**Hand-over note: self-driving stand-on tow tractor**

I visited a maker of indoor industrial trucks that sells through dealers to warehouses and assembly plants. Its customers pull trolley trains along fixed routes and are short of drivers. They want a stand-on tow tractor that a person can drive, and that follows the same routes alone by laser guidance. The maker plans 150 a year.

**Work**
- Tow 4,000 kg on level concrete and up short 3 % ramps, and hold the train there with the power off.
- At least 1.2 m/s empty, and 0.9 m/s loaded on the ramp.
- Five hours of mixed duty per charge, at 24 V to suit the sites' chargers. When it is flat, one person has the truck working again within 10 minutes, without a hoist.
- Dry halls, 5 to 40 °C.

**Fit**
- At most 1,700 mm long, 1,050 wide and 2,500 high, and 950 kg, because it rides in goods lifts.
- Without trolleys, it turns round inside a 3.0 m circle.
- Trolley eyes have 25 mm holes, are up to 30 mm thick and sit 185 mm above the floor. The rider uncouples without bending down.
- Trolleys are loaded up to 1.8 m high, and must not blind the guidance.

**People**
- Rider up to 100 kg, step no higher than 200 mm. Whatever the rider holds on to takes 250 N.
- The truck must know whether anyone is aboard, wherever they stand on the platform.
- It stops for people in its path, to ISO 3691-4.

**Maker and dealers**
- The maker's trade is welded truck frames. Its largest milling table takes 600 mm, so no whole frame can be machined. It will not order tools meant for thousands of parts.
- Dealers' fitters work at the customer's site with hand tools.

# The design

## What the train asks of one tyre

I take 2 % rolling resistance and a truck of 820 kg. Truck and trolleys weigh 4,820 kg.

- Level: 4,820 × 9.81 × 0.02 = 946 N, or 109 N m at a wheel of 115 mm radius.
- Ramp: 4,820 × 9.81 × 0.05 = 2,360 N, or 272 N m (278 with a rider).
- Holding on the ramp: 4,820 × 9.81 × 0.03 × 0.115 = 163 N m.
- Hitch pull on the ramp: 4,000 × 9.81 × 0.05 = 1,960 N.

Grip matters as much as torque. If 60 % of the weight stands on the driven wheel, that is 4.8 kN. The hitch pull, 185 mm up on a 975 mm wheelbase, takes 0.37 kN off it. The tyre then needs a friction of 2,360 / 4,430 = 0.53. Dry concrete should give that, dusty concrete may not.

So the battery stays heavy. It weighs 260 kg, of which 195 kg is a ballasted case, and it stands 642 mm ahead of the rear axle. Without the ballast the drive wheel would lose 195 × 642 / 975 = 128 kg.

## Layout choices

| Question | Chosen | Alternative, and why it loses |
|---|---|---|
| Wheels | One front wheel drives and steers, two roll behind | Two driven rear wheels: this upright drive is 693 mm high and cannot stand beside a 165 mm platform |
| Traction motor | Fixed to the frame, on the steering axis | Motor turning with the wheel: its cables would twist through 180° |
| Rider's steering | By wire | Direct linkage: 108 N m of tyre scrub at a 0.24 m grip radius is 450 N by hand |
| Flat battery | Rolls out to either side | Lifting out: needs a hoist, and the handlebar stands above the bay |
| Guidance laser | On a mast, above 2,126 mm | On the hood, below 1 m: loaded trolleys hide the hall |

With ±90° of steering the truck pivots about the middle of its rear axle. The bumper's corner then sweeps a radius of 1,349 mm.

## Drive and steering

A 2.5 kW motor gives 10 N m, 21 at peak. A spur pair 21:75 and a bevel pair 8:47 make 21:1. At 92 % efficiency the wheel gets 193 N m continuously and about 400 at peak. The ramp lies between the two, so only short ramps are allowed, and the motor has a thermal cut-out. At 1.4 m/s the motor turns at 2,440 rpm.

A 16 N m spring-applied brake on the motor gives 336 N m at the wheel, twice what the ramp needs.

For steering at a standstill I take friction times load times half the tyre's width: 0.6 × 4,800 × 0.0375 = 108 N m. The servo gives 68 N m, times 88/18, times 0.95 = 316 N m, at 61°/s.

The fixed motor has a price. As the gearbox turns, its gear walks round the motor's pinion, and 90° of steering rolls the wheel 8.6 mm. The controller has to cancel this.

## A flat seat on a welded nose

The slewing ring needs a flat seat, and the frame cannot be milled. Its seat is therefore a separate 20 mm plate, 307 × 394 mm, which fits the milling table. Six M12 screws hold it on three 5 mm pads on the welded deck. Three pads cannot twist it.

## Hitch, platform and handlebar

The hitch opening is 35 mm high, from 168 to 203 mm above the floor. The 22 mm pin sees 1,960 N × 50 mm / 4 = 24.5 N m, or 23 MPa. It lifts 55 mm, clear of the opening, on a wire rope. Let go, a limp rope would drop out of reach, so a hook welded to the backrest holds its loop at 1,135 mm. The rope keeps over 10 mm of slack on the hook, so that the pin drops home.

The tread sinks 7 mm on four pins near its middle, and a sensor below trips at 3.5 mm. A rider at an edge tilts the tread, but its middle still sinks 5 mm.

The tread alone would miss a rider with both feet on the fixed deck beside it, 178 mm wide a side. A pressure-sensitive mat of 334 × 162 × 11 mm therefore lies on each side. The deck left bare is 56 mm wide ahead of the tread and 61 mm beside the wheels, too narrow for a foot. A pressed mat bars automatic driving; by hand, the truck still asks for weight on the tread.

The handlebar turns ±75°. 250 N at the grip makes 60 N m against the stop. The stop's lug meets a 10 mm pin 30.7 mm from the axis, with 1,950 N. At 9 mm lever that is 179 MPa.

## Battery change

Ten track rollers carry the battery between guides with 4 mm of play a side. I estimate 60 N to move it. Its lugs pass 15 mm under the door rail. The site needs a transfer trolley at the same height, 131 mm.

## Seeing people

A safety scanner looks out through the 43 mm gap between bumper and shelf. The bumper carries a contact edge. Both act on a programmable safety relay, as do two stop buttons, the rider sensor, the side mats and a belly button on the handlebar. The mats are wired as one loop, and with them the relay uses 26 of its 28 inputs.

Nothing looks backward. In automatic, the relay therefore cuts the torque and drops the brake when the motor's encoder shows more than 20 mm of backing up. Steering from stop to stop asks for 2 × 8.6 = 17 mm, and for 4 × π = 13 mm more to keep the truck still, as the wheel runs 4 mm beside the steering axis. Before release, the relay must be set to subtract these 30 mm by the steering angle, or it trips. Routes with reversing need a rider.

## Materials and processes at 150 a year

| Pieces | Material | Process | What it asks of the shape |
|---|---|---|---|
| Frame, backrest, hitch | Mild steel S235, 3 to 20 mm | Laser or plasma cut, some bent, welded | Flat plates, simple bends |
| Drive plate | S235, 20 mm | Plasma cut, milled | Centring bores reached in one set-up |
| Gear housing | Ductile iron | Sand cast, machined | 1.5° draft, 4 mm stock, one core |
| Gear cover, rear hubs | Cast iron | Turned from bar | Round forms |
| Hub shaft | 42CrMo4 | Turned, seats ground | Diameters that step down to both ends |
| Steering gears | C45 | Hobbed, induction-hardened | Room for the hob to run out |
| Spur gears | 16MnCr5 | Hobbed, case-hardened | Bores ground afterwards |
| Doors, bay cover, mast box | Steel DC01, 2 to 4 mm | Punched or laser cut, bent | Shallow forms, open folds |
| Hood, pedestal, backrest cap | ABS, 3 to 4 mm | Vacuum formed, routed | Draft and wide radii |
| Handlebar head | Aluminium A356 | Sand cast, milled | One core for the wires |
| Throttles, belly button | PA12 | Sintered | No tool needed |

Motors, brake, bearings, bevel set, slewing ring, tyres, sensors, battery and all electronics but one interface board are bought.

## Cables

No cable crosses the steering joint. The battery's positive lead runs through a 350 A plug, a 250 A fuse and a 400 A contactor to the inverter. The drives sit on an aluminium plate behind the hood's louvres. The mast's harness runs under the platform and up inside the right post. The side mats' leads drop through the deck to a junction box on the floor pan, and share one lead to the relay with the rider sensor. The handlebar's leads go down its hollow shaft, with a slack loop below.

## Assembly and service

1. Weld and coat the frame, then screw in the drive plate.
2. Fit rear wheels, tread, side mats, hitch pin, bumper and scanner shelf.
3. Build the gearbox on the bench and lift it in from below.
4. Lower in power panel, traction motor and steering motor.
5. Fit posts and mast box, then roll in the battery.
6. Fit doors, handlebar console and hood.

Two screws free the hood, six the console and eight the scanner's shelf. The doors lift off.

## Check against the brief

| Target | Verdict |
|---|---|
| 4,000 kg, level and 3 % ramp | Torque met: 109 and 272 N m against 193 continuous and 400 peak. Grip and motor heating on the ramp to be tested |
| Hold on the ramp | Brake met, 336 against 163 N m. Grip to be tested |
| 1.2 m/s empty, 0.9 on the ramp | Met by calculation: 1.4 empty. 1.0 on the ramp takes 2,360 × 1.0 / 0.92 = 2.6 kW, a short overload of the 2.5 kW motor |
| 5 hours at 24 V | To be tested: 4,920 Wh allows 984 W on average, and I expect 900. The buyer has yet to say whether the sites' chargers suit a LiFePO4 battery |
| Working again in 10 minutes | To be tested |
| 5 to 40 °C | To be tested, with the power panel at full load |
| 1,700 × 1,050 × 2,500 mm | Met: 1,513 × 910 × 2,182 |
| 950 kg | Met at a calculated 820, to be weighed |
| 3.0 m turning circle | Met, 2.70 |
| Trolley eyes | Met: 22 mm pin, 35 mm opening, with 2 mm to spare under the thickest eye |
| Uncoupling without bending | Met: the backrest's hook keeps the rope's loop at 1,135 mm |
| View over 1.8 m loads | Met, laser above 2,126 mm |
| 100 kg rider, 200 mm step | Met: about 40 MPa in the tread, which yields at 235, step 165 + 11 = 176 mm over the side mats |
| 250 N on the handlebar | Met in the stop pin, at 179 MPa where mild steel yields at about 235. The grips, the head with its two M6 screws and the six M4 screws that hold the console are to be tested |
| Rider detected anywhere | Met: anywhere on the tread its middle sinks 5 mm against 3.5, and the side mats see a rider on the fixed deck beside it |
| ISO 3691-4 | Forward to be tested, stopping distance first. In tight turns the flanks swing sideways, behind the scanner's 180° view: safety-rated side sensors or a smaller steering angle in automatic must be worked out. Nothing sees people behind, so the relay bars backing up in automatic |
| Site service with hand tools | Partly missed: the gearbox comes out downward, so the truck must be raised. The frame needs jacking points for a hand-pumped jack and stands; lift and stability have to be worked out |

Two weak spots stay open. One wheel does all the driving and braking: if its grip falls short, it needs more ballast, or, if only braking falls short, the rear wheels need brakes. And the ramp overloads the motor for a short time: the buyer must tell the ramps' length, to set against its heating.

No safety sensor looks backward, so the truck never backs up by itself, and routes with reversing would keep their driver. That would fall short of the brief: the buyer must say whether there are any, and if so a rear safety scanner has to be added.

The jacking points and the protection beside the flanks are not in the model below yet, and they hold up its release.

design.py (build123d, millimetres) builds the pieces and their assembly, and ends with product, the parts list, where each made piece names the folder of its shop programs. Its other words: bodies: what moves as one, the first standing still; joins: how the copies of a body hold; joints: a tree, each at 0 in the pose drawn; stops: copies that meet at the end of a range; couples: gears, screws, belts and cables; rolls: how it runs on the floor; springs: their two ends; cables: drawn only; order: each copy with the way it comes from, and how far; show: about six seconds of the product at work; along: threaded on before the wire is fixed; carries: the load of its use; yearly: how many are made in a year; spec: the ratings, loads, sizes and flows of such a product; drives: what moves each axis; tools: tool points with their payload. Part 1 of 6:

FILE: design.py
"""Laser-guided stand-on tow tractor, 4,000 kg, 24 V. x runs forward from the rear axle, y to the left, z up from the floor."""
import math
from functools import cache

from build123d import *


SIDES = (-1, 1)  # right, left
CLEARANCE = {3: 3.4, 4: 4.5, 5: 5.5, 6: 6.6, 8: 9, 10: 11, 12: 13.5}  # ISO 273, medium
PITCH = {3: 0.5, 4: 0.7, 5: 0.8, 6: 1, 8: 1.25, 10: 1.5, 12: 1.75}
LEAD_IN, SAFE_CORNER = 0.5, 5
LARGE_WASHERS = {4: (4.3, 12, 1), 6: (6.4, 18, 1.6), 8: (8.4, 24, 2)}  # ISO 7093
H7_BORE, SPIGOT_PLAY, SENSOR_GRIP = 0.02, 0.1, 0.02
K7_SEAT, M7_SEAT, P7_SEAT = 0.01, 0.02, 0.04  # a bore's undersize round a bearing's outer ring, ISO 286
M5_SEAT = 0.015  # a shaft's oversize under a bearing ring that turns with it, ISO 286 m5


def ring_of(count, radius, first=0, centre=(0, 0)):
    turns = [math.radians(first + 360 * k / count) for k in range(count)]
    return [(centre[0] + radius * math.cos(t), centre[1] + radius * math.sin(t)) for t in turns]


def corners(across, high, centre=(0, 0)):
    return [(centre[0] + i * across / 2, centre[1] + j * high / 2) for i in SIDES for j in SIDES]


def tan(degrees):
    return math.tan(math.radians(degrees))


def sin(degrees):
    return math.sin(math.radians(degrees))


def cos(degrees):
    return math.cos(math.radians(degrees))


# ---- Chassis. The places of a weldment's plates are measured from its origin.
WHEELBASE, HALF_WIDTH, FRAME_Z = 975, 400, 63
DECK_Z, DECK_T = 165, 6
SILL_T, SILL_Z = 10, 123
SILL_Y = HALF_WIDTH - SILL_T
BAY_X, BAY_WALL_T, BAY_TOP, BAY_SEAM_Z = 453, 8, 912, 828
BULKHEAD_X, BULKHEAD_T = 823, 10
BAY_IN, NOSE_IN = BAY_X + BAY_WALL_T, BULKHEAD_X + BULKHEAD_T
BAY_MID = (BAY_IN + BULKHEAD_X) / 2
BAY_FLOOR_T = 15
HARNESS_Y, HARNESS_Z, HARNESS_NOTCH = -205, 103, (36, 115)  # the floor harness's way
REAR_R, FENDER_R, FENDER_T, FENDER_FLAT = 103, 113, 6, 8
FENDER_FRONT_Z, FENDER_REAR_Z = 86, 72
RAIL_Y, RAIL_T = 283, 15
FENDER_Y = RAIL_Y + RAIL_T
REAR_BEAM_T = 15

# ---- Sprung platform
TREAD_X, TREAD_HALF, TREAD_GAP, TREAD_LAP = (42, 397), 222, 3, 12
TREAD_T, TREAD_TRAVEL, RIDER_GAP = 8, 7, 1.5  # the rider switch trips 3.5 down, further than a chip that passes the gap can hold the tread
TREAD_Z = DECK_Z - DECK_T - TREAD_T
TREAD_MID = sum(TREAD_X) / 2
TREAD_PINS = corners(140, 160, (TREAD_MID, 0))  # near the middle, so that it sinks too when a rider at an edge tilts the tread
TREAD_PIN_D, TREAD_TIP_D, TREAD_SPRING = 18, 10, (24, 2.5)  # spring: outside, wire
TREAD_GUIDE_D, TREAD_SPIGOT = 13, (12, 6)  # the guides leave 1.5 all round for the pull of the welds
PAN_X, PAN_T = (20, 440), 8
PAN_TOP = FRAME_Z + PAN_T
PAN_SCREWS = [(x, s * (RAIL_Y + RAIL_T / 2)) for x in (70, 240, 410) for s in SIDES]
RIDER_SWITCH_HOLES = [(TREAD_MID, s * 12) for s in SIDES]
SIDE_MAT, SIDE_MAT_AT, SIDE_MAT_LEAD = (334, 162, 11), (283, 307), (260, 14, 12)  # on the fixed deck; the boss round its lead: y, diameter, length
JUNCTION, JUNCTION_AT, JUNCTION_HOLES = (64, 48, 45), (300, -126), [(s * 22, 0) for s in SIDES]

# ---- Backrest and hitch
BACK_X, BACK_FRONT_X, BACK_HALF, BACK_T, BACK_R, BACK_TOP = -60, 36, 370, 6, 14, 1208
BACK_IN = BACK_X + BACK_T
PANEL_T, PANEL_X, PANEL_Y, COLUMN_Y = 3, -4, 125, 165
BACK_TOP_T, CAP_T, CAP_H, CAP_DRAFT = 4, 3, 35, 3
CAP_TOP = BACK_TOP + BACK_TOP_T + CAP_T
CAP_SCREWS = [(-20, s * 210) for s in SIDES]
COLUMN_HOLE = (-14, -232)
COLUMN_SCREWS = [(s * 315, 738 + k * 352) for s in SIDES for k in (-1, 0, 1)]
PAD_HALF, PAD_Z, PAD_T = 118, (690, 1152), 45
HITCH_BOX_X, HITCH_BOX_HALF, HITCH_BOX_Z = -126, 100, (140, 447)
PIN_X, PIN_D, PIN_NECK_D, PIN_STEM_D = -177, 22, 16, 12
JAW_T, JAW_R, JAW_HALF, JAW_Z = 15, 26, 45, (153, 203, 305)
JAW_BORE = PIN_D + 0.2  # a 7/8 inch reamer
PIN_Z = (150, 225)  # its tip, and the spring's seat
PIN_TOP = JAW_Z[2] + JAW_T
PIN_LIFT = JAW_Z[1] + 2 - PIN_Z[0]  # draws the tip into the upper jaw
PIN_THREAD, PIN_RELIEF = (10, 13), (7.8, 2.5)  # diameter, length
HITCH_TUBE_D, HITCH_TUBE_WALL, HITCH_SPRING = 32, 4, (21, 1.5)
HITCH_WINDOW, HITCH_WINDOW_H = (64, 8), 37  # length, width; its middle above the tube's foot
EYE_Z, EYE_R, EYE_WIRE = 344, 9, 6
ROPE_D, ROPE_LAY, ROPE_TOP, ROPE_LOOP_W = 4, 4.2, 1159, 62
ROPE_CLIPS_LOW, ROPE_CLIPS_HIGH = (384, 402), (1008, 1026)
ROPE_LEAN, ROPE_HOOK_Z, ROPE_HOOK = 6, 1135, (46, 12, 6)  # hook: reach, lip, thickness; it leaves the rope over 10 of slack, so that the pin drops home

# ---- Rear wheel: z runs outward from the rail's face
HUB_D, HUB_Z, HUB_RECESS = 137, (20, 100), (102, 12)
TYRE_BORE, TYRE_PRESS, HUB_LIP, TYRE_SCREWS = 130, 0.1, 3, ring_of(3, 58.5)  # the band lies between the lip and three washers
REAR_BEARING = (35, 72, 17)  # 6207
REAR_BEARING_Z = (24, HUB_Z[1] - HUB_RECESS[1] - REAR_BEARING[2])
HUB_CAP_T, HUB_CAP_HOLES = 5, ring_of(4, 42, 45)
STUB_SPIGOT_D, STUB_END = 40, 100

# ---- Battery bay
BATTERY, BATTERY_LUG_H = (330, 740, 440), 50  # lugs and socket pass under the door rail
BATTERY_SOCKET, BATTERY_PLUG_SIZE = (-80, -250), (70, 34, 75)  # within reach of the right door, for the charger too
BATTERY_RAMP = (40, 6)  # under both ends of its case
BATTERY_RAIL_X, BATTERY_RAIL_T, BATTERY_RAIL_TOP, BATTERY_RAIL_RAMP = (530, 754), 15, 127, 30
ROLLER, ROLLER_STUD, ROLLERS_Y = (32, 14), (12, 25), [160 * k for k in range(-2, 3)]  # the battery rolls out with 60 N
ROLLER_THREAD, ROLLER_NUT, ROLLER_STUD_PLAY = (1.5, 13), (18, 6), 0.02  # KR 32: the h7 stud sits in a reamed hole, and only its end is threaded
BATTERY_Z = BATTERY_RAIL_TOP + 4
ROLLER_Z = BATTERY_Z - ROLLER[0] / 2
BATTERY_TOP = BATTERY_Z + BATTERY[2]
GUIDE_W, GUIDE_T, GUIDE_Z, GUIDE_TAPER = 12, 12, 400, (80, 2)  # 4 of play a side, 14 at the mouth
BUFFER, BUFFER_SQUEEZE, BUFFER_X = (30, 8), 1, 135  # they take up the case's tolerance in length
STOP_LUG_SIZE, STOP_BAR_T = (20, 30, 40), 6
STOP_BAR_Y, STOP_LUG_Z, BUFFER_Z = BATTERY[1] / 2 + BUFFER[1] - BUFFER_SQUEEZE, BATTERY_TOP + 28, BATTERY_TOP - 34
STOP_LUG_X = (BAY_IN + STOP_LUG_SIZE[0] / 2, BULKHEAD_X - STOP_LUG_SIZE[0] / 2)
DOOR_T, DOOR_W, DOOR_Z, DOOR_R = 2.5, 358, (124, 826), 12
DOOR_IN = HALF_WIDTH - DOOR_T
EMBOSS_H, RIB_TOP, RIB_Z, DOOR_PANEL, DOOR_PANEL_Z = 4, (262, 10), (435, 486, 537), (242, 68), 667
LOCK_Z, LOCK_HOLE = 675, 19.2
DOOR_RAIL_Z, DOOR_RAIL_T, HOOK_X, HOOK_T = (636, 660), 10, 60, 5
HOOK_W, HOOK_DEPTH, HOOK_TOE_R, KEEPER, KEEPER_Y = 11, 36, 2, (160, 8, 22), 373.5
DOOR_PLAY = 0.8  # of hooks and lock, for plate and powder coat
LOCK_GRIP = DOOR_RAIL_T + DOOR_PLAY
HOOK_REACH = SILL_T - DOOR_T + DOOR_PLAY
HOOK_TOE = (HOOK_REACH + HOOK_W - HOOK_TOE_R, HOOK_DEPTH - HOOK_TOE_R)  # its middle, behind and below the door's foot
# Unlocked, the door leans out until its hooks are caught between sill and keeper, and is lifted off
DOOR_LEAN = round(math.degrees(math.asin((DOOR_IN - KEEPER_Y - HOOK_TOE_R) / math.hypot(*HOOK_TOE)) - math.atan2(*HOOK_TOE)), 1)
COVER_T, COVER_CHAMFER = 3, (567, 857)
COVER_Z = BAY_SEAM_Z + 1
CHEEK_Y = HALF_WIDTH - COVER_T
BEAM_T, BEAM_Z, CHEEK_GAP, TOLERANCE_NUT_D = 10, 810, 2, 10  # the console drops over the beams with this gap a side, and its screws' nuts then close it
CHEEK_SCREWS, CHEEK_SLOT = [(643, 877), (662, 899), (758, 899)], 7
STOP_BUTTON, STOP_TRAVEL, BUTTON_HOLE = (582, 872), 4, 22.3  # IEC 60947-5-1 panel hole

# ---- Pedestal and handlebar
TILLER_X, TILLER_SWING = 733, 75
SHELL_T, RIM_GAP = 3, 0.1  # a trimmed rim clears what it stands over
PEDESTAL_X, PEDESTAL_HALF, PEDESTAL_R = (568, 832), 392, (80, 55)
PEDESTAL_LEAN = (25, 3, 5)  # rear, front, sides
LEDGE_AT, LEDGE_SLOPE, LEDGE_R = (600, 973), 5, 8
TOWER_X, TOWER_HALF, TOWER_R, TOWER_TOP, TOWER_DRAFT, TOWER_EDGE, TOWER_ROOT = (614, 817), 135, (85, 45), 1054, 3, 12, 4
PEDESTAL_BOSS_D, PEDESTAL_BOSS_Y = 25, (-310, -185, 185, 310)
COLUMN_PLATE, COLUMN_HOLE_D = (130, 760, 8), 44
COLUMN_Z = BAY_TOP - COVER_T - COLUMN_PLATE[2]
TILLER_BEARING = (25, 47, 12)  # 6005
TILLER_HOUSING_D, TILLER_HOUSING_H, TILLER_FLANGE = 84, 108, (120, 9)
TILLER_SCREWS = ring_of(4, 51, 45)
TILLER_SHAFT_Z, TILLER_BORE, TILLER_COLLAR_D = (880, 1100), 12, 32
TILLER_TOP = BAY_TOP + TILLER_HOUSING_H
TILLER_COLLAR_Z = (TILLER_TOP - 24, TILLER_TOP + 4)  # from the upper bearing to the stop disc
FRICTION_T, FRICTION_SPRING = 3, (46.5, 4)  # the spring stands on the upper bearing's outer ring
FRICTION_Z = TILLER_COLLAR_Z[1] - FRICTION_T
STOP_DISC_R, STOP_DISC_T, STOP_LUG = 27, 10, (39, 14)  # lug: reach, width
TILLER_STOP_R, TILLER_STOP_D, TILLER_STOP_L, TILLER_STOP_DEPTH = 33, 10, 35, 21
TILLER_STOP_TURN = TILLER_SWING + math.degrees(math.asin((TILLER_STOP_D + STOP_LUG[1]) / 2 / TILLER_STOP_R))
TILLER_STOPS = [(TILLER_STOP_R * cos(TILLER_STOP_TURN), s * TILLER_STOP_R * sin(TILLER_STOP_TURN)) for s in SIDES]
CIRCLIP_SLOT = 1.3
ANGLE_SENSOR_HOLES = [(0, s * 42) for s in SIDES]
# The head's sections, about the handlebar's axis: top (x, z), bottom (x, z), half width, fullness
HEAD_ROWS = [((-201, 1244), (-201, 1149), 43, 3.0), ((-138, 1231), (-158, 1137), 46, 3.0), ((-73, 1202), (-108, 1118), 47, 3.0),
             ((-23, 1161), (-76, 1100), 45, 2.8), ((13, 1117), (-52, 1079), 40, 2.4), ((32, 1057), (-32, 1057), 32, 2.0)]
HEAD_REAR, HEAD_FOOT = HEAD_ROWS[0][0][0], HEAD_ROWS[-1][0][1]
HEAD_RIB = ((-32, 40, 1127), (-116, 40, 1172))  # runs back from the front grip boss
HEAD_BOLT_Z, HEAD_BOLT_Y, HEAD_BOLT_SINK = 1076, 22, 11.5
HEAD_BORE, HEAD_ROOM, HEAD_POCKET_R = TILLER_BEARING[0] + 0.15, 20, 5.5
# The belly button's sections: x, bottom, top, half width
BELLY_ROWS = [(-205, 1156, 1245, 43), (-216, 1158, 1243, 42), (-230, 1161, 1227, 38), (-242, 1166, 1205, 31), (-249, 1174, 1189, 20)]
BELLY_Z, BELLY_TRAVEL = 1183, HEAD_REAR - BELLY_ROWS[0][0]
BELLY_WALL, BELLY_SCREWS_Y, BELLY_PLUNGER = 3, (-24, 24), (10, 30)
BELLY_FINGER, BELLY_BARB, BELLY_BARB_L = (14, 7, 2), 0.6, 3.4  # length, width, thickness
GRIP_D, GRIP_WALL, GRIP_R, GRIP_DROOP, GRIP_BOSS_R = 28, 3, 45, 15, 23
GRIP_ROOTS, GRIP_ROOT_Y, GRIP_END_Y, GRIP_OUT_Y = ((-159, 1182), (-30, 1123)), 46, 19, 185
GRIP_SCREW_AT, GRIP_PLUG_PLAY = 11, 0.2  # from the tube's end
SLEEVE_FROM, SLEEVE_TO, SLEEVE_T = 75, 0.55, 1  # along the rear leg; the share of the outer bar that it covers
GRIP_SOCKET, GRIP_SINK = (GRIP_D + 0.5, 50), (10, 60)  # diameter, and depth from outside the head
THROTTLE_AT, THROTTLE_Y, THROTTLE_SWING, THROTTLE_SHAFT_D = (-168, 1211), (47, 67), 12, 6
THROTTLE_SEAT = 6  # of the screw that crosses wing and shaft
HEAD_POCKET = ((HEAD_REAR, -146), 13, (1166, 1226))  # x, half width, z
HORN_KEY_AT, HORN_KEY_TILT, HORN_KEY_SEAT, HORN_KEY, HORN_KEY_TRAVEL = (-106, 1217), 24, (22, 6), (16, 18), 1.5  # sunk into the head's top

# ---- Nose
NOSE_X, NOSE_BREAK_Y, NOSE_ANGLE, NOSE_R, CORNER_R = 1170, 155, 12, 1000, 130
SKIRT_T, SKIRT_Z, UPRIGHT_X = 6, 449, 882
UPRIGHT_PLATE_X, UPRIGHT_PLATE_Z, UPRIGHT_PLATE_T = (829, 889), (738, 838), 2
UPRIGHT_HOLE, UPRIGHT_HOLE_D, UPRIGHT_SCREWS = (859, 811), 18, [(859, 829), (859, 749)]
SONAR_X, SONAR_Z, SONAR_PITCH, SONAR_D, SONAR_SCREWS = 936, 388, 25, 20.5, [(s * 15, -21) for s in SIDES]
HOOD_T, HOOD_Z, HOOD_GAP, HOOD_LEAN, HOOD_DRAFT, HOOD_EDGE = 4, 434, 0.5, 4, 1.5, 30
HOOD_X, ROOF_AT, ROOF_SLOPE = NOSE_IN + 1, (860, 912), 23
LOUVRE_X, LOUVRE_Z, LOUVRE_PITCH, LOUVRE_W, LOUVRE_SLOPE, LOUVRE_COUNT = (872, 947), 768, 31, 10, 20, 4
# Places on the hood's roof: along its slope from ROOF_AT, and y
ROOF_SLOT, SLOT_CUP = (0, 120, 16), (18, 3)  # a hand hold; the cup that shuts it: depth, wall
HOOD_SCREWS = [(14, s * 300) for s in SIDES]
VISOR_SCREWS = [(28, y) for y in (-200, 0, 200)]
SPOT_AT, SPOT_CABLE_AT, SPOT_H = (112, 0), (93, 0), 53
VISOR_X, VISOR_Z, VISOR_HALF, VISOR_T, VISOR_FOOT = (904, 1021), 987, 245, 4, 16
HOOD_REST, HOOD_BRACKET_W, HOOD_BRACKET_T = (36, 16, 6), 40, 6
SHELF_X, SHELF_HALF, SHELF_Z, SHELF_T, SHELF_R = (957, 1296), 416, (111, 160), 4, 115
SHELF_GAP, SHELF_TAB_T, SHELF_SCREW_HOLE, HOOD_REST_X = 2, 10, 7, 993
SCANNER_X, SCANNER_HOLES, SHELF_CORNER = 1248, (40, 75), (1221, 338)
SCANNER_H, LEVELLER, LEVELLER_SQUEEZE = 80, (5.3, 14, 4.5), 0.5  # its four screws level it by 1 degree or more, against these spring washers
SCANNER_WAY, SCANNER_WAY_D = (34, 128), 22
BUMPER_X, BUMPER_HALF, BUMPER_Z, BUMPER_R, EDGE_DEPTH, CARRIER_T = (882, 1310), 455, (40, 68), 150, 24, 5
GUARD_GAP, GUARD_SLOT = 14, (1256, 230, 150, 18)  # the slot's x, y, length and width
BRACKET_X, BRACKET_W, BRACKET_T, BRACKET_TOP, BRACKET_SCREW_Z, BRACKET_PITCH = 938, 58, 4, 105, 94, 40
BRACKET_SLOT, BRACKET_GAP = 10, LARGE_WASHERS[6][2]  # the bumper slides on with this gap a side, and washers then fill it

# ---- Drive unit, about the steering axis on the floor
DRIVE_R, DRIVE_W, DRIVE_Y = 115, 75, -4
SPUR_MODULE, MOTOR_TEETH, SPUR_TEETH, SPUR_BACKLASH = 1.5, 21, 75, 0.1
SHAFT_Y = SPUR_MODULE * (MOTOR_TEETH + SPUR_TEETH) / 2
BEVEL_MODULE, BEVEL_TEETH, CROWN_TEETH, BEVEL_FACE = 3, 8, 47, 24  # flanks: 1250 MPa at the rated torque, 1490 on the ramp
STEER_MODULE, STEER_TEETH, RING_TEETH, STEER_BACKLASH = 3, 18, 88, 0.2
STEER_Y = -STEER_MODULE * (STEER_TEETH + RING_TEETH) / 2
HUB_BEARING, COVER_BEARING = (35, 72, 18.25, 17, 15), (25, 52, 16.25, 15, 13)  # 30207, 30205: bore, outside, width, cone, cup
LOWER_BEARING, UPPER_BEARING = (30, 55, 17, 17, 13), (20, 47, 15.25, 14, 12)  # 32006, 30204
SEAL = (35, 52, 7)  # DIN 3760
# Under the hub's and the pinion's bearing cup, picked in steps of 0.05: they set the crown wheel's backlash and the pinion's depth
HUB_SHIM, LOWER_SHIM, SETTING_SHIM_T = (56, 71.8), (45, 54.8), 1  # DIN 988 56 x 72 and 45 x 55
BOSS_R, BOSS_Y, SEAL_Y, HUB_FLOOR_Y, DRUM_R, DRUM_Y = 46, 10, 14, 22, 85, (38, 104)
CROWN_ROOM_R, CROWN_ROOM_Y, MOUTH_D, LIP_D = 75, (48, 90), 144, 44
NECK, NECK_BORE, NECK_BORE_Z, LOWER_FLOOR_Z = (50, 34), 46, 182, 195
HUB_CUP_Y, LOWER_CUP_Z = HUB_FLOOR_Y + SETTING_SHIM_T, LOWER_FLOOR_Z + SETTING_SHIM_T
CASE_Z, SPUR_FLOOR_Z, SPUR_ROOM_R, PINION_ROOM_R, CASE_R = (236, 278), 245, 60.5, 24, 66
CAST_DRAFT, CAST_FILLET, CAST_STOCK = 1.5, 3, 4
LID_SCREWS = [(s * x, y) for x, y in ((70, 85), (50, 17), (22, -28)) for s in SIDES]
LID_DOWELS, DOWEL_D, DOWEL_DEPTH, EAR_R = [(s * 66, 48) for s in SIDES], 8, 14, 12
LID_T, LID_R, LID_PILOT, LID_SEAL_Z, LID_SCREW_Z = 20, 84, (100, 3), 287, 286
LID_TOP = CASE_Z[1] + LID_T
COVER_SCREWS, DRAIN = ring_of(8, 78.5, 22.5), (0, 60)
PLUG_D, PLUG_PITCH, PLUG_RING = 10, 1, (10.2, 14, 1)  # DIN 908 on DIN 7603
# The oil stands at the level plug, halfway up the spur pair; what the pair throws off reaches the upper bearing through a slot in the lid
LEVEL_Y, LEVEL_Z, PORT_SPOT, OIL_SLOT = -39, 266, 16, (34, 61, 10)
BREATHER_AT, BREATHER_WAY = (79.5, 66, 288), (50, 8)  # in the lid's edge; the x and diameter of its hole down into the spur room
GEAR_COVER_T, GEAR_COVER_SPIGOT, GEAR_COVER_BOSS = 6, 6, (36, 121)
O_RING, O_RING_ROOT, O_RING_Y = (140, 2), 140.9, (100, 102.7)  # squeezed by 22%
CROWN_Y, CROWN_HUB_D, CROWN_BORE, SHIM_T = (65, 96), 72, 44, 2
CROWN_SEAT_D = CROWN_BORE + H7_BORE + 0.06  # shrunk on: the fit alone carries 800 N m
COVER_CUP_Y = CROWN_Y[1] + SHIM_T + COVER_BEARING[2]
FLANGE_Y, FLANGE_D, FLANGE_HUB_Y, FLANGE_PILOT = (-10, 4), 122, (-24, 8), 60
WHEEL_BOLTS, WHEEL_WEB_T = ring_of(5, 47.5, 18), 12
HUB_TAPER, HUB_TAPER_Y, HUB_GRIP = 1 / 10, (-22, 10), 0.04  # drawn up with 70 kN, the taper alone carries 800 N m
HUB_THREAD, HUB_WASHER, HUB_NUT = (24, 1.5), (25, 44, 4), (36, 24)
HUB_KEY, CROWN_KEY, SPUR_KEY = (8, 7, 22, 4), (12, 8, 25, 5), (8, 7, 18, 4)  # DIN 6885: width, height, length, depth in the shaft
MOTOR_KEY, STEER_KEY, BRAKE_KEY = (5, 5, 18, 3), (6, 6, 25, 3.5), (6, 6, 14, 3.5)
SPUR_Z, SPUR_BORE, UPPER_SHIM_T = (252, 272), 25, 3
UPPER_CUP_Z = SPUR_Z[1] + UPPER_SHIM_T + UPPER_BEARING[2]
PINION_Z, MOTOR_SHAFT_D, PINION_GRIP, MOTOR_NOSE_Z = (250, 274), 15, 0.02, 305
SPUR_SEAT_D = SPUR_BORE + H7_BORE + PINION_GRIP
RING_TEETH_Z, RING_LAND_R, RING_BORE = (304, 322), 82, 88
SLEW, SLEW_Z = (115, 240, 28), 324
SLEW_INNER_SCREWS, SLEW_OUTER_SCREWS, SLEW_SINK = ring_of(6, 69.5), ring_of(8, 108.5, 22.5), 11
SLEW_TOP = SLEW_Z + SLEW[2]
DRIVE_PLATE_Z, MOTOR_SPIGOT_D, PLATE_SINK, SLEW_RELIEF = (349, 369), 95, 9, (182, 1)
MOTOR_Z = DRIVE_PLATE_Z[1]
MOTOR_D, MOTOR_H, MOTOR_FLANGE, MOTOR_SCREWS = 180, 250, (200, 14), corners(166, 166)
BRAKE_Z, BRAKE_H, BRAKE_SCREWS = MOTOR_Z + MOTOR_H, 48.4, ring_of(3, 56, 90)
ENCODER_Z, ENCODER_HOLES = BRAKE_Z + BRAKE_H, [(s * 36, 0) for s in SIDES]
STEER_PINION_Z, STEER_HUB, STEER_SHAFT_D, STEER_SPIGOT_D = (303, 323), (36, 10), 22, 70
STEER_FLANGE, STEER_SCREWS = (104, 12), corners(82, 82)
GUSSET_Y, GUSSET, GUSSET_T = 290, (170, 150), 10
# The milled drive plate is screwed on three seats, so that the welded deck under it cannot twist the slewing ring
NOSE_DECK_T, NOSE_DECK_GAP, NOSE_WINDOW, PLATE_SEAT, PLATE_SEAT_PITCH = 15, 0.2, (124, 80), (65, 30, 5), 35
NOSE_DECK_Z = (DRIVE_PLATE_Z[0] - PLATE_SEAT[2] - NOSE_DECK_T, DRIVE_PLATE_Z[0] - PLATE_SEAT[2])
PLATE_SEATS = [(-98, -150, 0), (153, 0, 90), (-98, 150, 0)]  # x, y, turn
PLATE_SCREWS = [(x + s * PLATE_SEAT_PITCH / 2 * cos(turn), y + s * PLATE_SEAT_PITCH / 2 * sin(turn)) for x, y, turn in PLATE_SEATS for s in SIDES]
DRIVE_PLATE_LINE = [(-136, -174, 10), (-70, -174, 10), (-60, -220, 10), (60, -220, 10), (130, -100, 20), (171, -40, 10), (171, 40, 10), (124, 114, 20), (-50, 174, 20), (-136, 174, 10)]
PLATE_CABLE_HOLES, PLATE_CABLE_D = [(-116, HARNESS_Y), (145, 140), (-116, 345)], 40
PLATE_TIE_HOLES = [(-112, -112), (-112, 112), (76, -150), (30, 132), (138, -56), (138, 56)]  # for the fixture, and for cable ties

# ---- Power panel: each unit's middle (y, z) and its screw pattern
HEAT_PLATE_HALF, HEAT_PLATE_Z, HEAT_PLATE_T = 365, (410, 812), 8
HEAT_X = NOSE_IN + HEAT_PLATE_T
HEAT_PLATE_SCREWS = [*corners(700, 360, (0, 605)), (0, 785)]
INVERTER_AT, INVERTER_HOLES = (245, 550), corners(135, 192)
SERVO_AT, SERVO_HOLES = (-285, 520), corners(100, 140)
CONTACTOR_AT, CONTACTOR_HOLES = (150, 735), [(s * 38, 0) for s in SIDES]
FUSE_AT, FUSE_HOLES = (35, 735), [(0, s * 20) for s in SIDES]
STEER_FUSE_AT, CONTROL_FUSE_AT, BRANCH_HOLES = (110, 672), (60, 787), [(0, s * 16) for s in SIDES]
CONVERTER_AT, CONVERTER_HOLES = (-110, 735), corners(110, 50)
RELAY_AT, RELAY_HOLES = (272, 733), corners(100, 122)
KEY_RELAY_AT, KEY_RELAY_HOLES = (-120, 655), [(s * 40, 0) for s in SIDES]
HORN_AT, HORN_HOLES = (-140, 540), [(0, s * 42) for s in SIDES]
BOARD_AT, BOARD, BOARD_HOLES, BOARD_LIFT = (-280, 700), (110, 80, 1.6), corners(100, 70), 10
BOARD_COVER, BOARD_COVER_T, BOARD_COVER_HOLES, BOARD_COVER_SLOT = (116, 86, 28), 2.5, [(0, s * 52) for s in SIDES], (98, 9)
FOOT_T = 5
BATTERY_WAY, CONSOLE_WAY, STOP_WAY, WAY_D = (60, 840), (-200, 840), (220, 840), 45
BULKHEAD_WAYS = [BATTERY_WAY, CONSOLE_WAY, STOP_WAY, (HARNESS_Y, HARNESS_Z)]
BOARD_PLUGS = {"angle": (-36, 31), "handlebar": (-17, 31), "battery": (0, 31), "safety": (18, 31), "supply": (37, 31),
               "right sonar": (-38, -31), "drives": (-23, -31), "left sonar": (-8, -31), "spot": (7, -31), "mast": (22, -31), "horn": (37, -31)}

# ---- Mast
POST, POST_WALL, POST_R, POST_X, POST_Y, POST_Z = 50, 4, 6, -23, 315, (930, 1722)
POST_SCREWS_Z, POST_PAD_Z, NUT_BAR = (955, 1060, 1165), (935, 1185), (10, 30)
POST_FLANGE, POST_FLANGE_HOLES, POST_WAY_D = (112, 66, 8), [(s * 42, 0) for s in SIDES], 36
BOX_X, BOX_HALF, BOX_Z, BOX_T = (-94, 48), 360, (1722, 2030), 2
BOX_KNEE_Z, BOX_TOP_HALF, BOX_R = 1930, 322, (60, 30)
BOX_FLOOR_Z, BOX_FLOOR_T, BOX_BACK_T, BOX_RIM, BOX_RIM_T = POST_Z[1] + POST_FLANGE[2], 8, 3, 22, 4
BOX_SCREWS = [(s * y, z) for y, z in ((346, 1752), (346, 1915), (150, 2016)) for s in SIDES]
VENT_Y, VENT_Z, VENT_PITCH, VENT_COUNT, VENT_W = (42, 252), 1786, 28.5, 8, 5
SPEAKER_AT, SPEAKER_HOLES, PORT_AT, PORT_HOLES = (-16, 1872), corners(64, 64), (-66, 1783), [(0, s * 30) for s in SIDES]
KEY_AT, SOCKET_AT, SOCKET, SOCKET_HOLES = (-15, 1790), (16, 1751), (15, 13), [(s * 14, 0) for s in SIDES]
COMPUTER_AT, COMPUTER_HOLES = (0, 1870), corners(236, 100)
RADIO_AT, RADIO_HOLES = (220, 1870), [(0, s * 52) for s in SIDES]
INDICATOR_AT = [(s * 285, 1960) for s in SIDES]
AERIAL_AT, RESET_TRAVEL = (POST_X, RADIO_AT[0]), 3  # the aerial on the roof, the reset button on the left side
RISER_X, RISER_HALF, RISER_TOP, RISER_T = (-89, 48), 80, 2126, 2
HEIGHT, LIDAR_X, LIDAR_HOLES = 2182, 0, ring_of(3, 21)
BEACON_AT, BEACON_WAY, BEACON_TILT = (26, 2096), (32, 2074), 10
ARM_HALF, ARM_T, ARM_H, ARM_Z, ARM_L, ARM_TILT = 30, 3, 42, 2101, 122, 9
ARM_SCREWS, ARM_WAY_D, CLINCH_HOLE = [(s * 19, ARM_Z) for s in SIDES], 20, 5.4  # the way passes a USB plug
# Along the camera arm and up from its middle line
HOLDER_X, HOLDER_Z, HOLDER_SCREWS, HOLDER_PLAY = (82, 130), (-3, 21), [(92, 9), (112, 9)], 0.8
CAMERA, CAMERA_HOLES_Y, CAMERA_PLUG_WAY = (25, 90, 26), (-14, 14), (16, 10)  # for a USB-C plug
SCREEN_X, SCREEN_Z, SCREEN_DEPTH, SCREEN_T = (-150, 110), (1433, 1676), 30, 2
SADDLE_Z, SADDLE_T, SADDLE_HALF, SADDLE_SCREWS_Z, SADDLE_PLAY = (1497, 1664), 3, 52, (1551, 1612), 1
SCREEN_SCREWS, SCREEN_WAY = corners(80, 148, (POST_X, 1581)), ((POST_X, 1470), 16)
SCREEN_Y = POST_Y + POST / 2 + SADDLE_PLAY


# ---------------------------------------------------------------- Features, for use inside a BuildPart

WAYS = {"x": Vector(1, 0, 0), "y": Vector(0, 1, 0), "z": Vector(0, 0, 1)}
CUT = Mode.SUBTRACT


def plane_at(axis, level):
    """Across x the sketch reads (y, z), across y (x, z), across z (x, y)."""
    return {"x": Plane.YZ.offset(level), "y": Plane.XZ.offset(-level), "z": Plane.XY.offset(level)}[axis]


def course(points, closed=False):
    """Lines and arcs through corners (u, v) or (u, v, radius)."""
    spots, runs = [Vector(p[0], p[1]) for p in points], []
    for k, spot in enumerate(spots):
        radius = points[k][2] if len(points[k]) > 2 and (closed or 0 < k < len(spots) - 1) else 0
        if not radius:
            runs.append((spot,))
            continue
        back, on = (spots[k - 1] - spot).normalized(), (spots[(k + 1) % len(spots)] - spot).normalized()
        half = math.acos(back.dot(on)) / 2
        reach = radius / math.tan(half)
        runs.append((spot + back * reach, spot + (back + on).normalized() * (radius / math.sin(half) - radius), spot + on * reach))
    edges = []
    for k, run in enumerate(runs):
        if len(run) == 3:
            edges.append(Edge.make_three_point_arc(*run))
        following = runs[(k + 1) % len(runs)][0]
        if (closed or k < len(runs) - 1) and (following - run[-1]).length > 1e-6:
            edges.append(Edge.make_line(run[-1], following))
    return Wire(edges)


def beside(points, gap, closed=False):
    """The same corners, gap to the left of the way they run; the radii follow."""
    spots, moved = [Vector(p[0], p[1]) for p in points], []
    for k, spot in enumerate(spots):
        before = (spot - spots[k - 1]).normalized() if closed or k else None
        after = (spots[(k + 1) % len(spots)] - spot).normalized() if closed or k < len(spots) - 1 else before
        before = after if before is None else before
        to = spot + Vector(-before.Y - after.Y, before.X + after.X) * (gap / (1 + before.dot(after)))
        radius = points[k][2] - math.copysign(1, before.cross(after).Z) * gap if len(points[k]) > 2 else 0
        moved.append((to.X, to.Y, radius) if radius > 0 else (to.X, to.Y))
    return moved


def folded(points, thickness):
    """The section of a bent sheet that lies to the left of the points."""
    return [*points, *beside(points, thickness)[::-1]]


def mirrored(points):
    """The points, then their images across the first axis on the way back."""
    return [*points, *[(p[0], -p[1], *p[2:]) for p in points[::-1]]]


def oblong(us, vs, radius=0):
    return [(us[0], vs[0], radius), (us[1], vs[0], radius), (us[1], vs[1], radius), (us[0], vs[1], radius)]


def about(middle, size):
    return middle - size / 2, middle + size / 2


def span(half):
    return -half, half


def pad(axis, levels, points, mode=Mode.ADD):
    """Extrudes an outline along an axis, from one level to the other."""
    with BuildSketch(plane_at(axis, min(levels))) as sketch:
        add(Face(course(points, closed=True)))
    extrude(sketch.sketch, abs(levels[1] - levels[0]), dir=WAYS[axis], mode=mode)


def block(xs, ys, zs, radius=0, mode=Mode.ADD):
    pad("z", zs, oblong(sorted(xs), sorted(ys), radius), mode)


def rounds(axis, levels, diameter, places=((0, 0),), mode=Mode.ADD):
    with BuildSketch(plane_at(axis, min(levels))) as sketch:
        with Locations(*places):
            Circle(diameter / 2)
    extrude(sketch.sketch, abs(levels[1] - levels[0]), dir=WAYS[axis], mode=mode)


def holes(axis, levels, diameter, places=((0, 0),)):
    rounds(axis, levels, diameter, places, CUT)


def slots(axis, levels, length, width, places, turn=0):
    with BuildSketch(plane_at(axis, min(levels))) as sketch:
        with Locations(*places):
            SlotOverall(length, width, rotation=turn)
    extrude(sketch.sketch, abs(levels[1] - levels[0]), dir=WAYS[axis], mode=CUT)


def turned(points, mode=Mode.ADD, at=Location()):
    """Revolves corners (radius, z) or (radius, z, chamfer) about z."""
    spots, outline = [Vector(p[0], p[1]) for p in points], []
    for k, spot in enumerate(spots):
        ends = [spot + (spots[j % len(spots)] - spot).normalized() * points[k][2] for j in (k - 1, k + 1)] if len(points[k]) > 2 else [spot]
        outline += [(end.X, end.Y) for end in ends]
    add(at * Solid.revolve(Plane.XZ * Face(course(outline, closed=True)), 360, Axis.Z), mode=mode)


def aim(point, outward):
    """A place whose z looks outward: a screw's head, a unit's face."""
    return Plane(origin=point, z_dir=outward).location


def bore_in(mouth, diameter, depth):
    """A bore with a lead-in, below a place whose z looks out of it."""
    radius = diameter / 2
    turned([(0, 0), (radius + LEAD_IN, 0), (radius, -LEAD_IN), (radius, -depth), (0, -depth)], CUT, mouth)


def blind_holes(places, diameter, depth, thread=None):
    """Drilled holes that end in the drill's point; thread is the depth of a metric thread of that diameter."""
    core = (round(diameter - PITCH[diameter], 1) if thread else diameter) / 2
    mouth = [(diameter / 2, 0), (diameter / 2, -thread), (core, -thread)] if thread else [(core, 0)]
    for at in places:
        turned([(0, 0), *mouth, (core, -depth), (0, -depth - core / tan(59))], CUT, at)


def countersinks(places, size, through):
    """For ISO 10642 heads."""
    rim, shank = 1.12 * size, CLEARANCE[size] / 2
    for at in places:
        turned([(0, 0), (rim, 0), (shank, shank - rim), (shank, -through), (0, -through)], CUT, at)


def keyway_top(key, bore):
    return bore / 2 + key[1] - key[3] + 0.3


def key_seat(key, shaft, middle):
    slots("x", (shaft / 2 - key[3], shaft), key[2], key[0], [(0, middle)], 90)


def key_place(key, shaft, middle):
    return Pos(shaft / 2 - key[3], 0, middle)


def half_tooth(module, teeth, radius, thickness):
    """Half the angle that a 20 degree involute tooth takes up at a radius, for its thickness on the pitch circle."""
    involute = lambda r: math.tan(angle := math.acos(min(module * teeth / 2 * cos(20) / r, 1))) - angle
    return thickness / (module * teeth) + involute(module * teeth / 2) - involute(radius)


def toothed_disc(module, teeth, backlash, levels):
    """A spur gear's rim and teeth; a tooth stands on +x."""
    pitch = module * teeth / 2
    root, tip = pitch - 1.25 * module, pitch + module
    foot = max(root, pitch * cos(20))
    flank = lambda r, k, s: Vector(r, 0).rotate(Axis.Z, 360 * k / teeth + s * math.degrees(half_tooth(module, teeth, r, math.pi * module / 2 - backlash)))
    edges = []
    for k in range(teeth):
        for s in SIDES:
            edges.append(Edge.make_three_point_arc(*[flank(r, k, s) for r in (foot, 0.6 * foot + 0.4 * tip, tip)]))
            if root < foot:
                edges.append(Edge.make_line(flank(root, k, s), flank(foot, k, s)))
        edges += [Edge.make_three_point_arc(*[flank(tip, k, s) for s in (-1, 0, 1)]), Edge.make_line(flank(root, k, 1), flank(root, k + 1, -1))]
    add(Solid.extrude(Pos(0, 0, levels[0]) * Face(Wire(edges)), (0, 0, levels[1] - levels[0])))


def bore_with_keyway(bore, key, levels):
    """An H7 bore with lead-ins and a DIN 6885 keyway toward +x."""
    (low, high), radius = levels, (bore + H7_BORE) / 2
    turned([(0, low), (radius + LEAD_IN, low), (radius, low + LEAD_IN), (radius, high - LEAD_IN), (radius + LEAD_IN, high), (0, high)], CUT)
    block((0, keyway_top(key, bore)), about(0, key[0]), levels, mode=CUT)


def bevel_teeth(teeth, mate, shift, addendum, dedendum, rim, first):
    """Adds the teeth and the rim of a bevel gear whose apex is the origin and whose back looks along +z."""
    cone, distance = math.atan2(teeth, mate), BEVEL_MODULE * math.hypot(teeth, mate) / 2
    virtual, inner = teeth / math.cos(cone), 1 - BEVEL_FACE / distance
    heel = lambda h: (distance * math.sin(cone) + h * math.cos(cone), distance * math.cos(cone) - h * math.sin(cone))
    thickness = BEVEL_MODULE * (math.pi / 2 + 2 * shift * tan(20)) - 0.15
    heights = [BEVEL_MODULE * h for h in (-dedendum - 0.2, -0.45 * dedendum, 0, 0.5 * addendum, addendum)]
    halves = [heel(h)[0] * half_tooth(BEVEL_MODULE, virtual, BEVEL_MODULE * virtual / 2 + h, thickness) / math.cos(cone) for h in heights]
    outline = [Vector(heel(h)[0], s * w, heel(h)[1]) for s in SIDES for h, w in list(zip(heights, halves))[::-s]]
    tooth = Solid.make_loft([Wire.make_polygon([p * f for p in outline]) for f in (0.995, inner + 0.005)], ruled=True)
    r, z = heel(-dedendum * BEVEL_MODULE)
    turned([(0, z * inner), (r * inner, z * inner), (r, z), heel(-rim), (0, heel(-rim)[1])])
    add([Rot(0, 0, first + 360 * k / teeth) * tooth for k in range(teeth)])


def oval(top, bottom, half, fullness):
    """A section through two points (x, z), 2 x half wide in y. Fullness 2 is an ellipse, 4 nearly square."""
    top, bottom = Vector(top[0], 0, top[1]), Vector(bottom[0], 0, bottom[1])
    points = []
    for k in range(24):
        c, s = cos(15 * k + 180), sin(15 * k + 180)
        reach = (abs(c) ** fullness + abs(s) ** fullness) ** (-1 / fullness)
        points.append((top + bottom) / 2 + (top - bottom) / 2 * c * reach + Vector(0, half * s * reach, 0))
    return Wire([Edge.make_spline(points, periodic=True, parameters=list(range(25)))])


def tapered(low, low_z, high, high_z):
    """A drafted body between two plans."""
    return Solid.make_loft([Pos(0, 0, z) * course(plan, closed=True) for plan, z in ((low, low_z), (high, high_z))], ruled=True)


def rim_of(part, plane):
    """The edges of the face that lies in a plane."""
    return next(f for f in part.faces().filter_by(GeomType.PLANE) if f.normal_at().dot(plane.z_dir) > 0.9999).outer_wire().edges()


def tube_along(path, diameter, wall=0, mode=Mode.ADD):
    with BuildSketch(Plane(origin=path @ 0, z_dir=path % 0)) as section:
        Circle(diameter / 2)
        if wall:
            Circle(diameter / 2 - wall, mode=CUT)
    sweep(section.sketch, path, mode=mode)


# ---------------------------------------------------------------- Chassis weldment

FENDER_LINE = [(FENDER_R, FENDER_FRONT_Z), (FENDER_R, REAR_R + FENDER_R, FENDER_R),
               (-FENDER_R - FENDER_FLAT, REAR_R + FENDER_R, FENDER_R), (-FENDER_R - FENDER_FLAT, FENDER_REAR_Z)]
ARCH = [(FENDER_R, FRAME_Z), *FENDER_LINE[1:3], (-FENDER_R - FENDER_FLAT, FRAME_Z)]
NOSE_CORNER_X = NOSE_X - (HALF_WIDTH - NOSE_BREAK_Y) * tan(NOSE_ANGLE)
NOSE_LINE = mirrored([(NOSE_IN, -HALF_WIDTH), (NOSE_CORNER_X, -HALF_WIDTH, CORNER_R), (NOSE_X, -NOSE_BREAK_Y, NOSE_R)])
PANEL_LINE = mirrored([(BACK_FRONT_X, BACK_T - BACK_HALF), (BACK_FRONT_X, -COLUMN_Y, 2 * PANEL_T), (PANEL_X, -PANEL_Y, PANEL_T)])
ROOF = Plane(origin=(ROOF_AT[0], 0, ROOF_AT[1]), x_dir=(cos(ROOF_SLOPE), 0, -sin(ROOF_SLOPE)), z_dir=(sin(ROOF_SLOPE), 0, cos(ROOF_SLOPE)))
LEDGE = Plane(origin=(LEDGE_AT[0], 0, LEDGE_AT[1]), x_dir=(cos(LEDGE_SLOPE), 0, sin(LEDGE_SLOPE)), z_dir=(-sin(LEDGE_SLOPE), 0, cos(LEDGE_SLOPE)))


def arch_z(x):
    """The height of the fender's outside."""
    return REAR_R + math.sqrt(FENDER_R ** 2 - (x if x > 0 else x + FENDER_FLAT) ** 2)


def roof_z(x, under=0):
    return ROOF_AT[1] - (x - ROOF_AT[0]) * tan(ROOF_SLOPE) - under / cos(ROOF_SLOPE)


def make_sill():
    with BuildPart() as sill:
        pad("y", about(0, SILL_T), [(0, FRAME_Z), (BULKHEAD_X, FRAME_Z), (BULKHEAD_X, SILL_Z), (BAY_IN, SILL_Z), (BAY_IN, DECK_Z), (0, DECK_Z)])
        pad("y", about(0, SILL_T), ARCH, CUT)
    return sill.part


def make_fender():
    with BuildPart() as fender:
        pad("y", about(0, HALF_WIDTH - FENDER_Y), folded(FENDER_LINE, FENDER_T))
    return fender.part


def make_rail():
    """Carries a stub axle and closes the wheel well"""
    with BuildPart() as rail:
        pad("y", about(0, RAIL_T), ARCH)
        block((0, BAY_X), about(0, RAIL_T), (FRAME_Z, DECK_Z - DECK_T))
        block((PAN_X[0] - 1, PAN_X[1] + 1), about(0, RAIL_T), (FRAME_Z, PAN_TOP), mode=CUT)
        holes("y", about(0, RAIL_T), STUB_SPIGOT_D + 0.4, [(0, REAR_R)])
        blind_holes([aim((x, 0, PAN_TOP), (0, 0, -1)) for x, y in PAN_SCREWS if y > 0], 6, 20, thread=16)
    return rail.part


def make_deck():
    levels = DECK_Z - DECK_T, DECK_Z
    arch_x = math.ceil(math.sqrt(FENDER_R ** 2 - (levels[0] - REAR_R) ** 2) * 2) / 2
    with BuildPart() as deck:
        pad("z", levels, mirrored([(BACK_IN, -RAIL_Y), (arch_x, -RAIL_Y), (arch_x, -SILL_Y), (BAY_X, -SILL_Y)]))
        block(TREAD_X, span(TREAD_HALF), levels, 8, CUT)
        holes("z", levels, POST_WAY_D, [COLUMN_HOLE])
        holes("z", levels, SIDE_MAT_LEAD[1] + 2, [(SIDE_MAT_AT[0], s * SIDE_MAT_LEAD[0]) for s in SIDES])
    return deck.part


def make_rear_beam():
    with BuildPart() as beam:
        block((0, REAR_BEAM_T), span(RAIL_Y), (FRAME_Z, DECK_Z - DECK_T))
    return beam.part


def make_bay_wall():
    levels = 0, BAY_WALL_T
    with BuildPart() as wall:
        block(levels, span(SILL_Y), (FRAME_Z, DECK_Z))
        block(levels, span(HALF_WIDTH), (DECK_Z, BAY_SEAM_Z))
        holes("x", levels, POST_WAY_D, [(HARNESS_Y, HARNESS_Z)])
    return wall.part


def make_bulkhead():
    levels = 0, BULKHEAD_T
    with BuildPart() as bulkhead:
        block(levels, span(HALF_WIDTH), (FRAME_Z, BAY_TOP))
        holes("x", levels, WAY_D, BULKHEAD_WAYS)
        holes("x", levels, 8, HEAT_PLATE_SCREWS)
    return bulkhead.part


def make_bay_floor():
    with BuildPart() as floor:
        block(about(0, BULKHEAD_X - BAY_IN), span(SILL_Y), (0, BAY_FLOOR_T))
        holes("z", (0, BAY_FLOOR_T), 20, [(0, s * 300) for s in SIDES])  # drains
    return floor.part


def make_battery_rail():
    levels, low, ramp = about(0, BATTERY_RAIL_T), FRAME_Z + BAY_FLOOR_T, SILL_Y - BATTERY_RAIL_RAMP
    with BuildPart() as rail:
        pad("x", levels, [(-SILL_Y, low), (SILL_Y, low), (SILL_Y, SILL_Z), (ramp, BATTERY_RAIL_TOP), (-ramp, BATTERY_RAIL_TOP), (-SILL_Y, SILL_Z)])
        pad("x", levels, oblong(about(HARNESS_Y, HARNESS_NOTCH[0]), (FRAME_Z, HARNESS_NOTCH[1]), 8), CUT)
        holes("x", levels, ROLLER_STUD[0], [(y, ROLLER_Z) for y in ROLLERS_Y])
    return rail.part


def make_battery_guide():
    """Its back lies on x = 0; both ends are tapered to lead the battery in."""
    long, tip = GUIDE_TAPER
    with BuildPart() as guide:
        pad("z", about(0, GUIDE_T), mirrored([(0, -SILL_Y), (tip, -SILL_Y), (GUIDE_W, long - SILL_Y)]))
    return guide.part


def make_stop_lug():
    """Welded to a wall above the battery's way; its face lies on y = 0."""
    wide, deep, high = STOP_LUG_SIZE
    with BuildPart() as lug:
        block(about(0, wide), (-deep, 0), about(0, high))
        blind_holes([aim((0, 0, 0), (0, 1, 0))], 8, 22, thread=17)
    return lug.part


def make_stop_bar():
    levels = about(0, STOP_BAR_T)
    with BuildPart() as bar:
        pad("y", levels, oblong(about(0, BULKHEAD_X - BAY_IN - 4), (BUFFER_Z - BUFFER[0] / 2 - 2, STOP_LUG_Z + STOP_LUG_SIZE[2] / 2), 4))
        slots("y", levels, 2 * STOP_LUG_SIZE[0] - 6, CLEARANCE[8], [(x - BAY_MID, STOP_LUG_Z) for x in (BAY_IN, BULKHEAD_X)])
    return bar.part


def make_hook_keeper():
    """Stands on the bay's floor, behind the toes of a door's hooks"""
    with BuildPart() as keeper:
        block(about(0, KEEPER[0]), about(0, KEEPER[1]), (0, KEEPER[2]))
    return keeper.part


def make_door_rail():
    with BuildPart() as rail:
        block(about(0, BULKHEAD_X - BAY_IN), about(0, DOOR_RAIL_T), DOOR_RAIL_Z)
    return rail.part


COVER_LINE = [(BULKHEAD_X - 1, BAY_TOP), (COVER_CHAMFER[0], BAY_TOP, 2 * COVER_T), (BAY_X, COVER_CHAMFER[1], 2 * COVER_T), (BAY_X, COVER_Z)]


def make_bay_beam():
    """Ties the bay's walls together behind a cheek of the cover"""
    levels = about(0, BEAM_T)
    with BuildPart() as beam:
        pad("y", levels, [(BULKHEAD_X, BEAM_Z), (BULKHEAD_X, BAY_TOP - COVER_T), *beside(COVER_LINE, COVER_T)[1:3], (BAY_X + COVER_T, BEAM_Z)])
        block((BAY_X, BAY_IN), levels, (BEAM_Z, BAY_TOP), mode=CUT)
        pad("y", levels, oblong(about(STOP_BUTTON[0], 46), (STOP_BUTTON[1] - 24, BAY_TOP + 10), 6), CUT)
        holes("y", levels, TOLERANCE_NUT_D, CHEEK_SCREWS)
    return beam.part

def make_skirt():
    with BuildPart() as skirt:
        pad("z", (FRAME_Z, BAY_TOP), folded(NOSE_LINE, SKIRT_T))
        pad("y", span(HALF_WIDTH), [(UPRIGHT_X, SKIRT_Z), (NOSE_X + 1, SKIRT_Z), (NOSE_X + 1, BAY_TOP), (UPRIGHT_X - 14, BAY_TOP), (UPRIGHT_X, BAY_TOP - 12, 14)], CUT)
        holes("y", span(HALF_WIDTH), UPRIGHT_HOLE_D, [UPRIGHT_HOLE])
        holes("y", span(HALF_WIDTH), 4, UPRIGHT_SCREWS)
        holes("y", span(HALF_WIDTH), SONAR_D + 0.5, [(SONAR_X + s * SONAR_PITCH / 2, SONAR_Z) for s in SIDES])
        holes("y", span(HALF_WIDTH), CLEARANCE[4], [(SONAR_X + x, SONAR_Z + z) for x, z in SONAR_SCREWS])
        for axis, levels, bracket in (("y", span(HALF_WIDTH), BRACKET_X), ("x", (NOSE_X - SKIRT_T, NOSE_X), 0)):
            holes(axis, levels, 6, [(bracket + s * BRACKET_PITCH / 2, BRACKET_SCREW_Z) for s in SIDES])
        holes("x", (NOSE_X - SKIRT_T, NOSE_X), SCANNER_WAY_D, [SCANNER_WAY])
    return skirt.part


def make_upright_plate():
    levels = about(0, UPRIGHT_PLATE_T)
    with BuildPart() as plate:
        pad("y", levels, oblong(UPRIGHT_PLATE_X, UPRIGHT_PLATE_Z, 3))
        holes("y", levels, UPRIGHT_HOLE_D, [UPRIGHT_HOLE])
        holes("y", levels, CLEARANCE[4], UPRIGHT_SCREWS)
    return plate.part


def make_nose_deck():
    """Welded between bulkhead and skirt, about the steering axis"""
    radius, wide = NOSE_WINDOW
    with BuildPart() as deck:
        pad("z", NOSE_DECK_Z, [(x - WHEELBASE, *rest) for x, *rest in beside(NOSE_LINE, SKIRT_T + NOSE_DECK_GAP)])
        holes("z", NOSE_DECK_Z, 2 * radius)
        slots("z", NOSE_DECK_Z, wide - STEER_Y, wide, [(0, STEER_Y / 2)], 90)
        holes("z", NOSE_DECK_Z, PLATE_CABLE_D, PLATE_CABLE_HOLES)
        holes("z", NOSE_DECK_Z, 12, PLATE_SCREWS)
    return deck.part


def make_plate_seat():
    long, wide, thick = PLATE_SEAT
    with BuildPart() as seat:
        block(about(0, long), about(0, wide), (0, thick), 5)
        holes("z", (0, thick), CLEARANCE[12], [(s * PLATE_SEAT_PITCH / 2, 0) for s in SIDES])
    return seat.part


def make_drive_plate():
    """About the steering axis"""
    bottom, top = DRIVE_PLATE_Z
    with BuildPart() as plate:
        pad("z", DRIVE_PLATE_Z, DRIVE_PLATE_LINE)
        holes("z", DRIVE_PLATE_Z, CLEARANCE[12], PLATE_SCREWS)
        holes("z", DRIVE_PLATE_Z, CLEARANCE[6], PLATE_TIE_HOLES)
        bore_in(Pos(0, 0, top), MOTOR_SPIGOT_D + SPIGOT_PLAY, top - bottom)
        bore_in(aim((0, 0, bottom), (0, 0, -1)), SLEW[1] + SPIGOT_PLAY, SLEW_TOP - bottom)
        holes("z", (bottom, SLEW_TOP + SLEW_RELIEF[1]), SLEW_RELIEF[0])
        bore_in(Pos(0, STEER_Y, top), STEER_SPIGOT_D + SPIGOT_PLAY, top - bottom)
        holes("z", DRIVE_PLATE_Z, CLEARANCE[8], SLEW_OUTER_SCREWS)
        holes("z", (top - PLATE_SINK, top), 15, SLEW_OUTER_SCREWS)
        holes("z", DRIVE_PLATE_Z, 10, MOTOR_SCREWS)
        holes("z", DRIVE_PLATE_Z, 8, [(x, STEER_Y + y) for x, y in STEER_SCREWS])
    return plate.part


def make_gusset():
    with BuildPart() as gusset:
        pad("y", about(0, GUSSET_T), [(12, 0), (GUSSET[0], 0), (GUSSET[0], -20), (20, -GUSSET[1]), (0, -GUSSET[1]), (0, -12)])
    return gusset.part


def make_hood_rest():
    with BuildPart() as rest:
        pad("z", (-HOOD_REST[2], 0), [(0, -HOOD_REST[0] / 2), (HOOD_REST[1], -HOOD_REST[0] / 2, 5), (HOOD_REST[1], HOOD_REST[0] / 2, 5), (0, HOOD_REST[0] / 2)])
    return rest.part
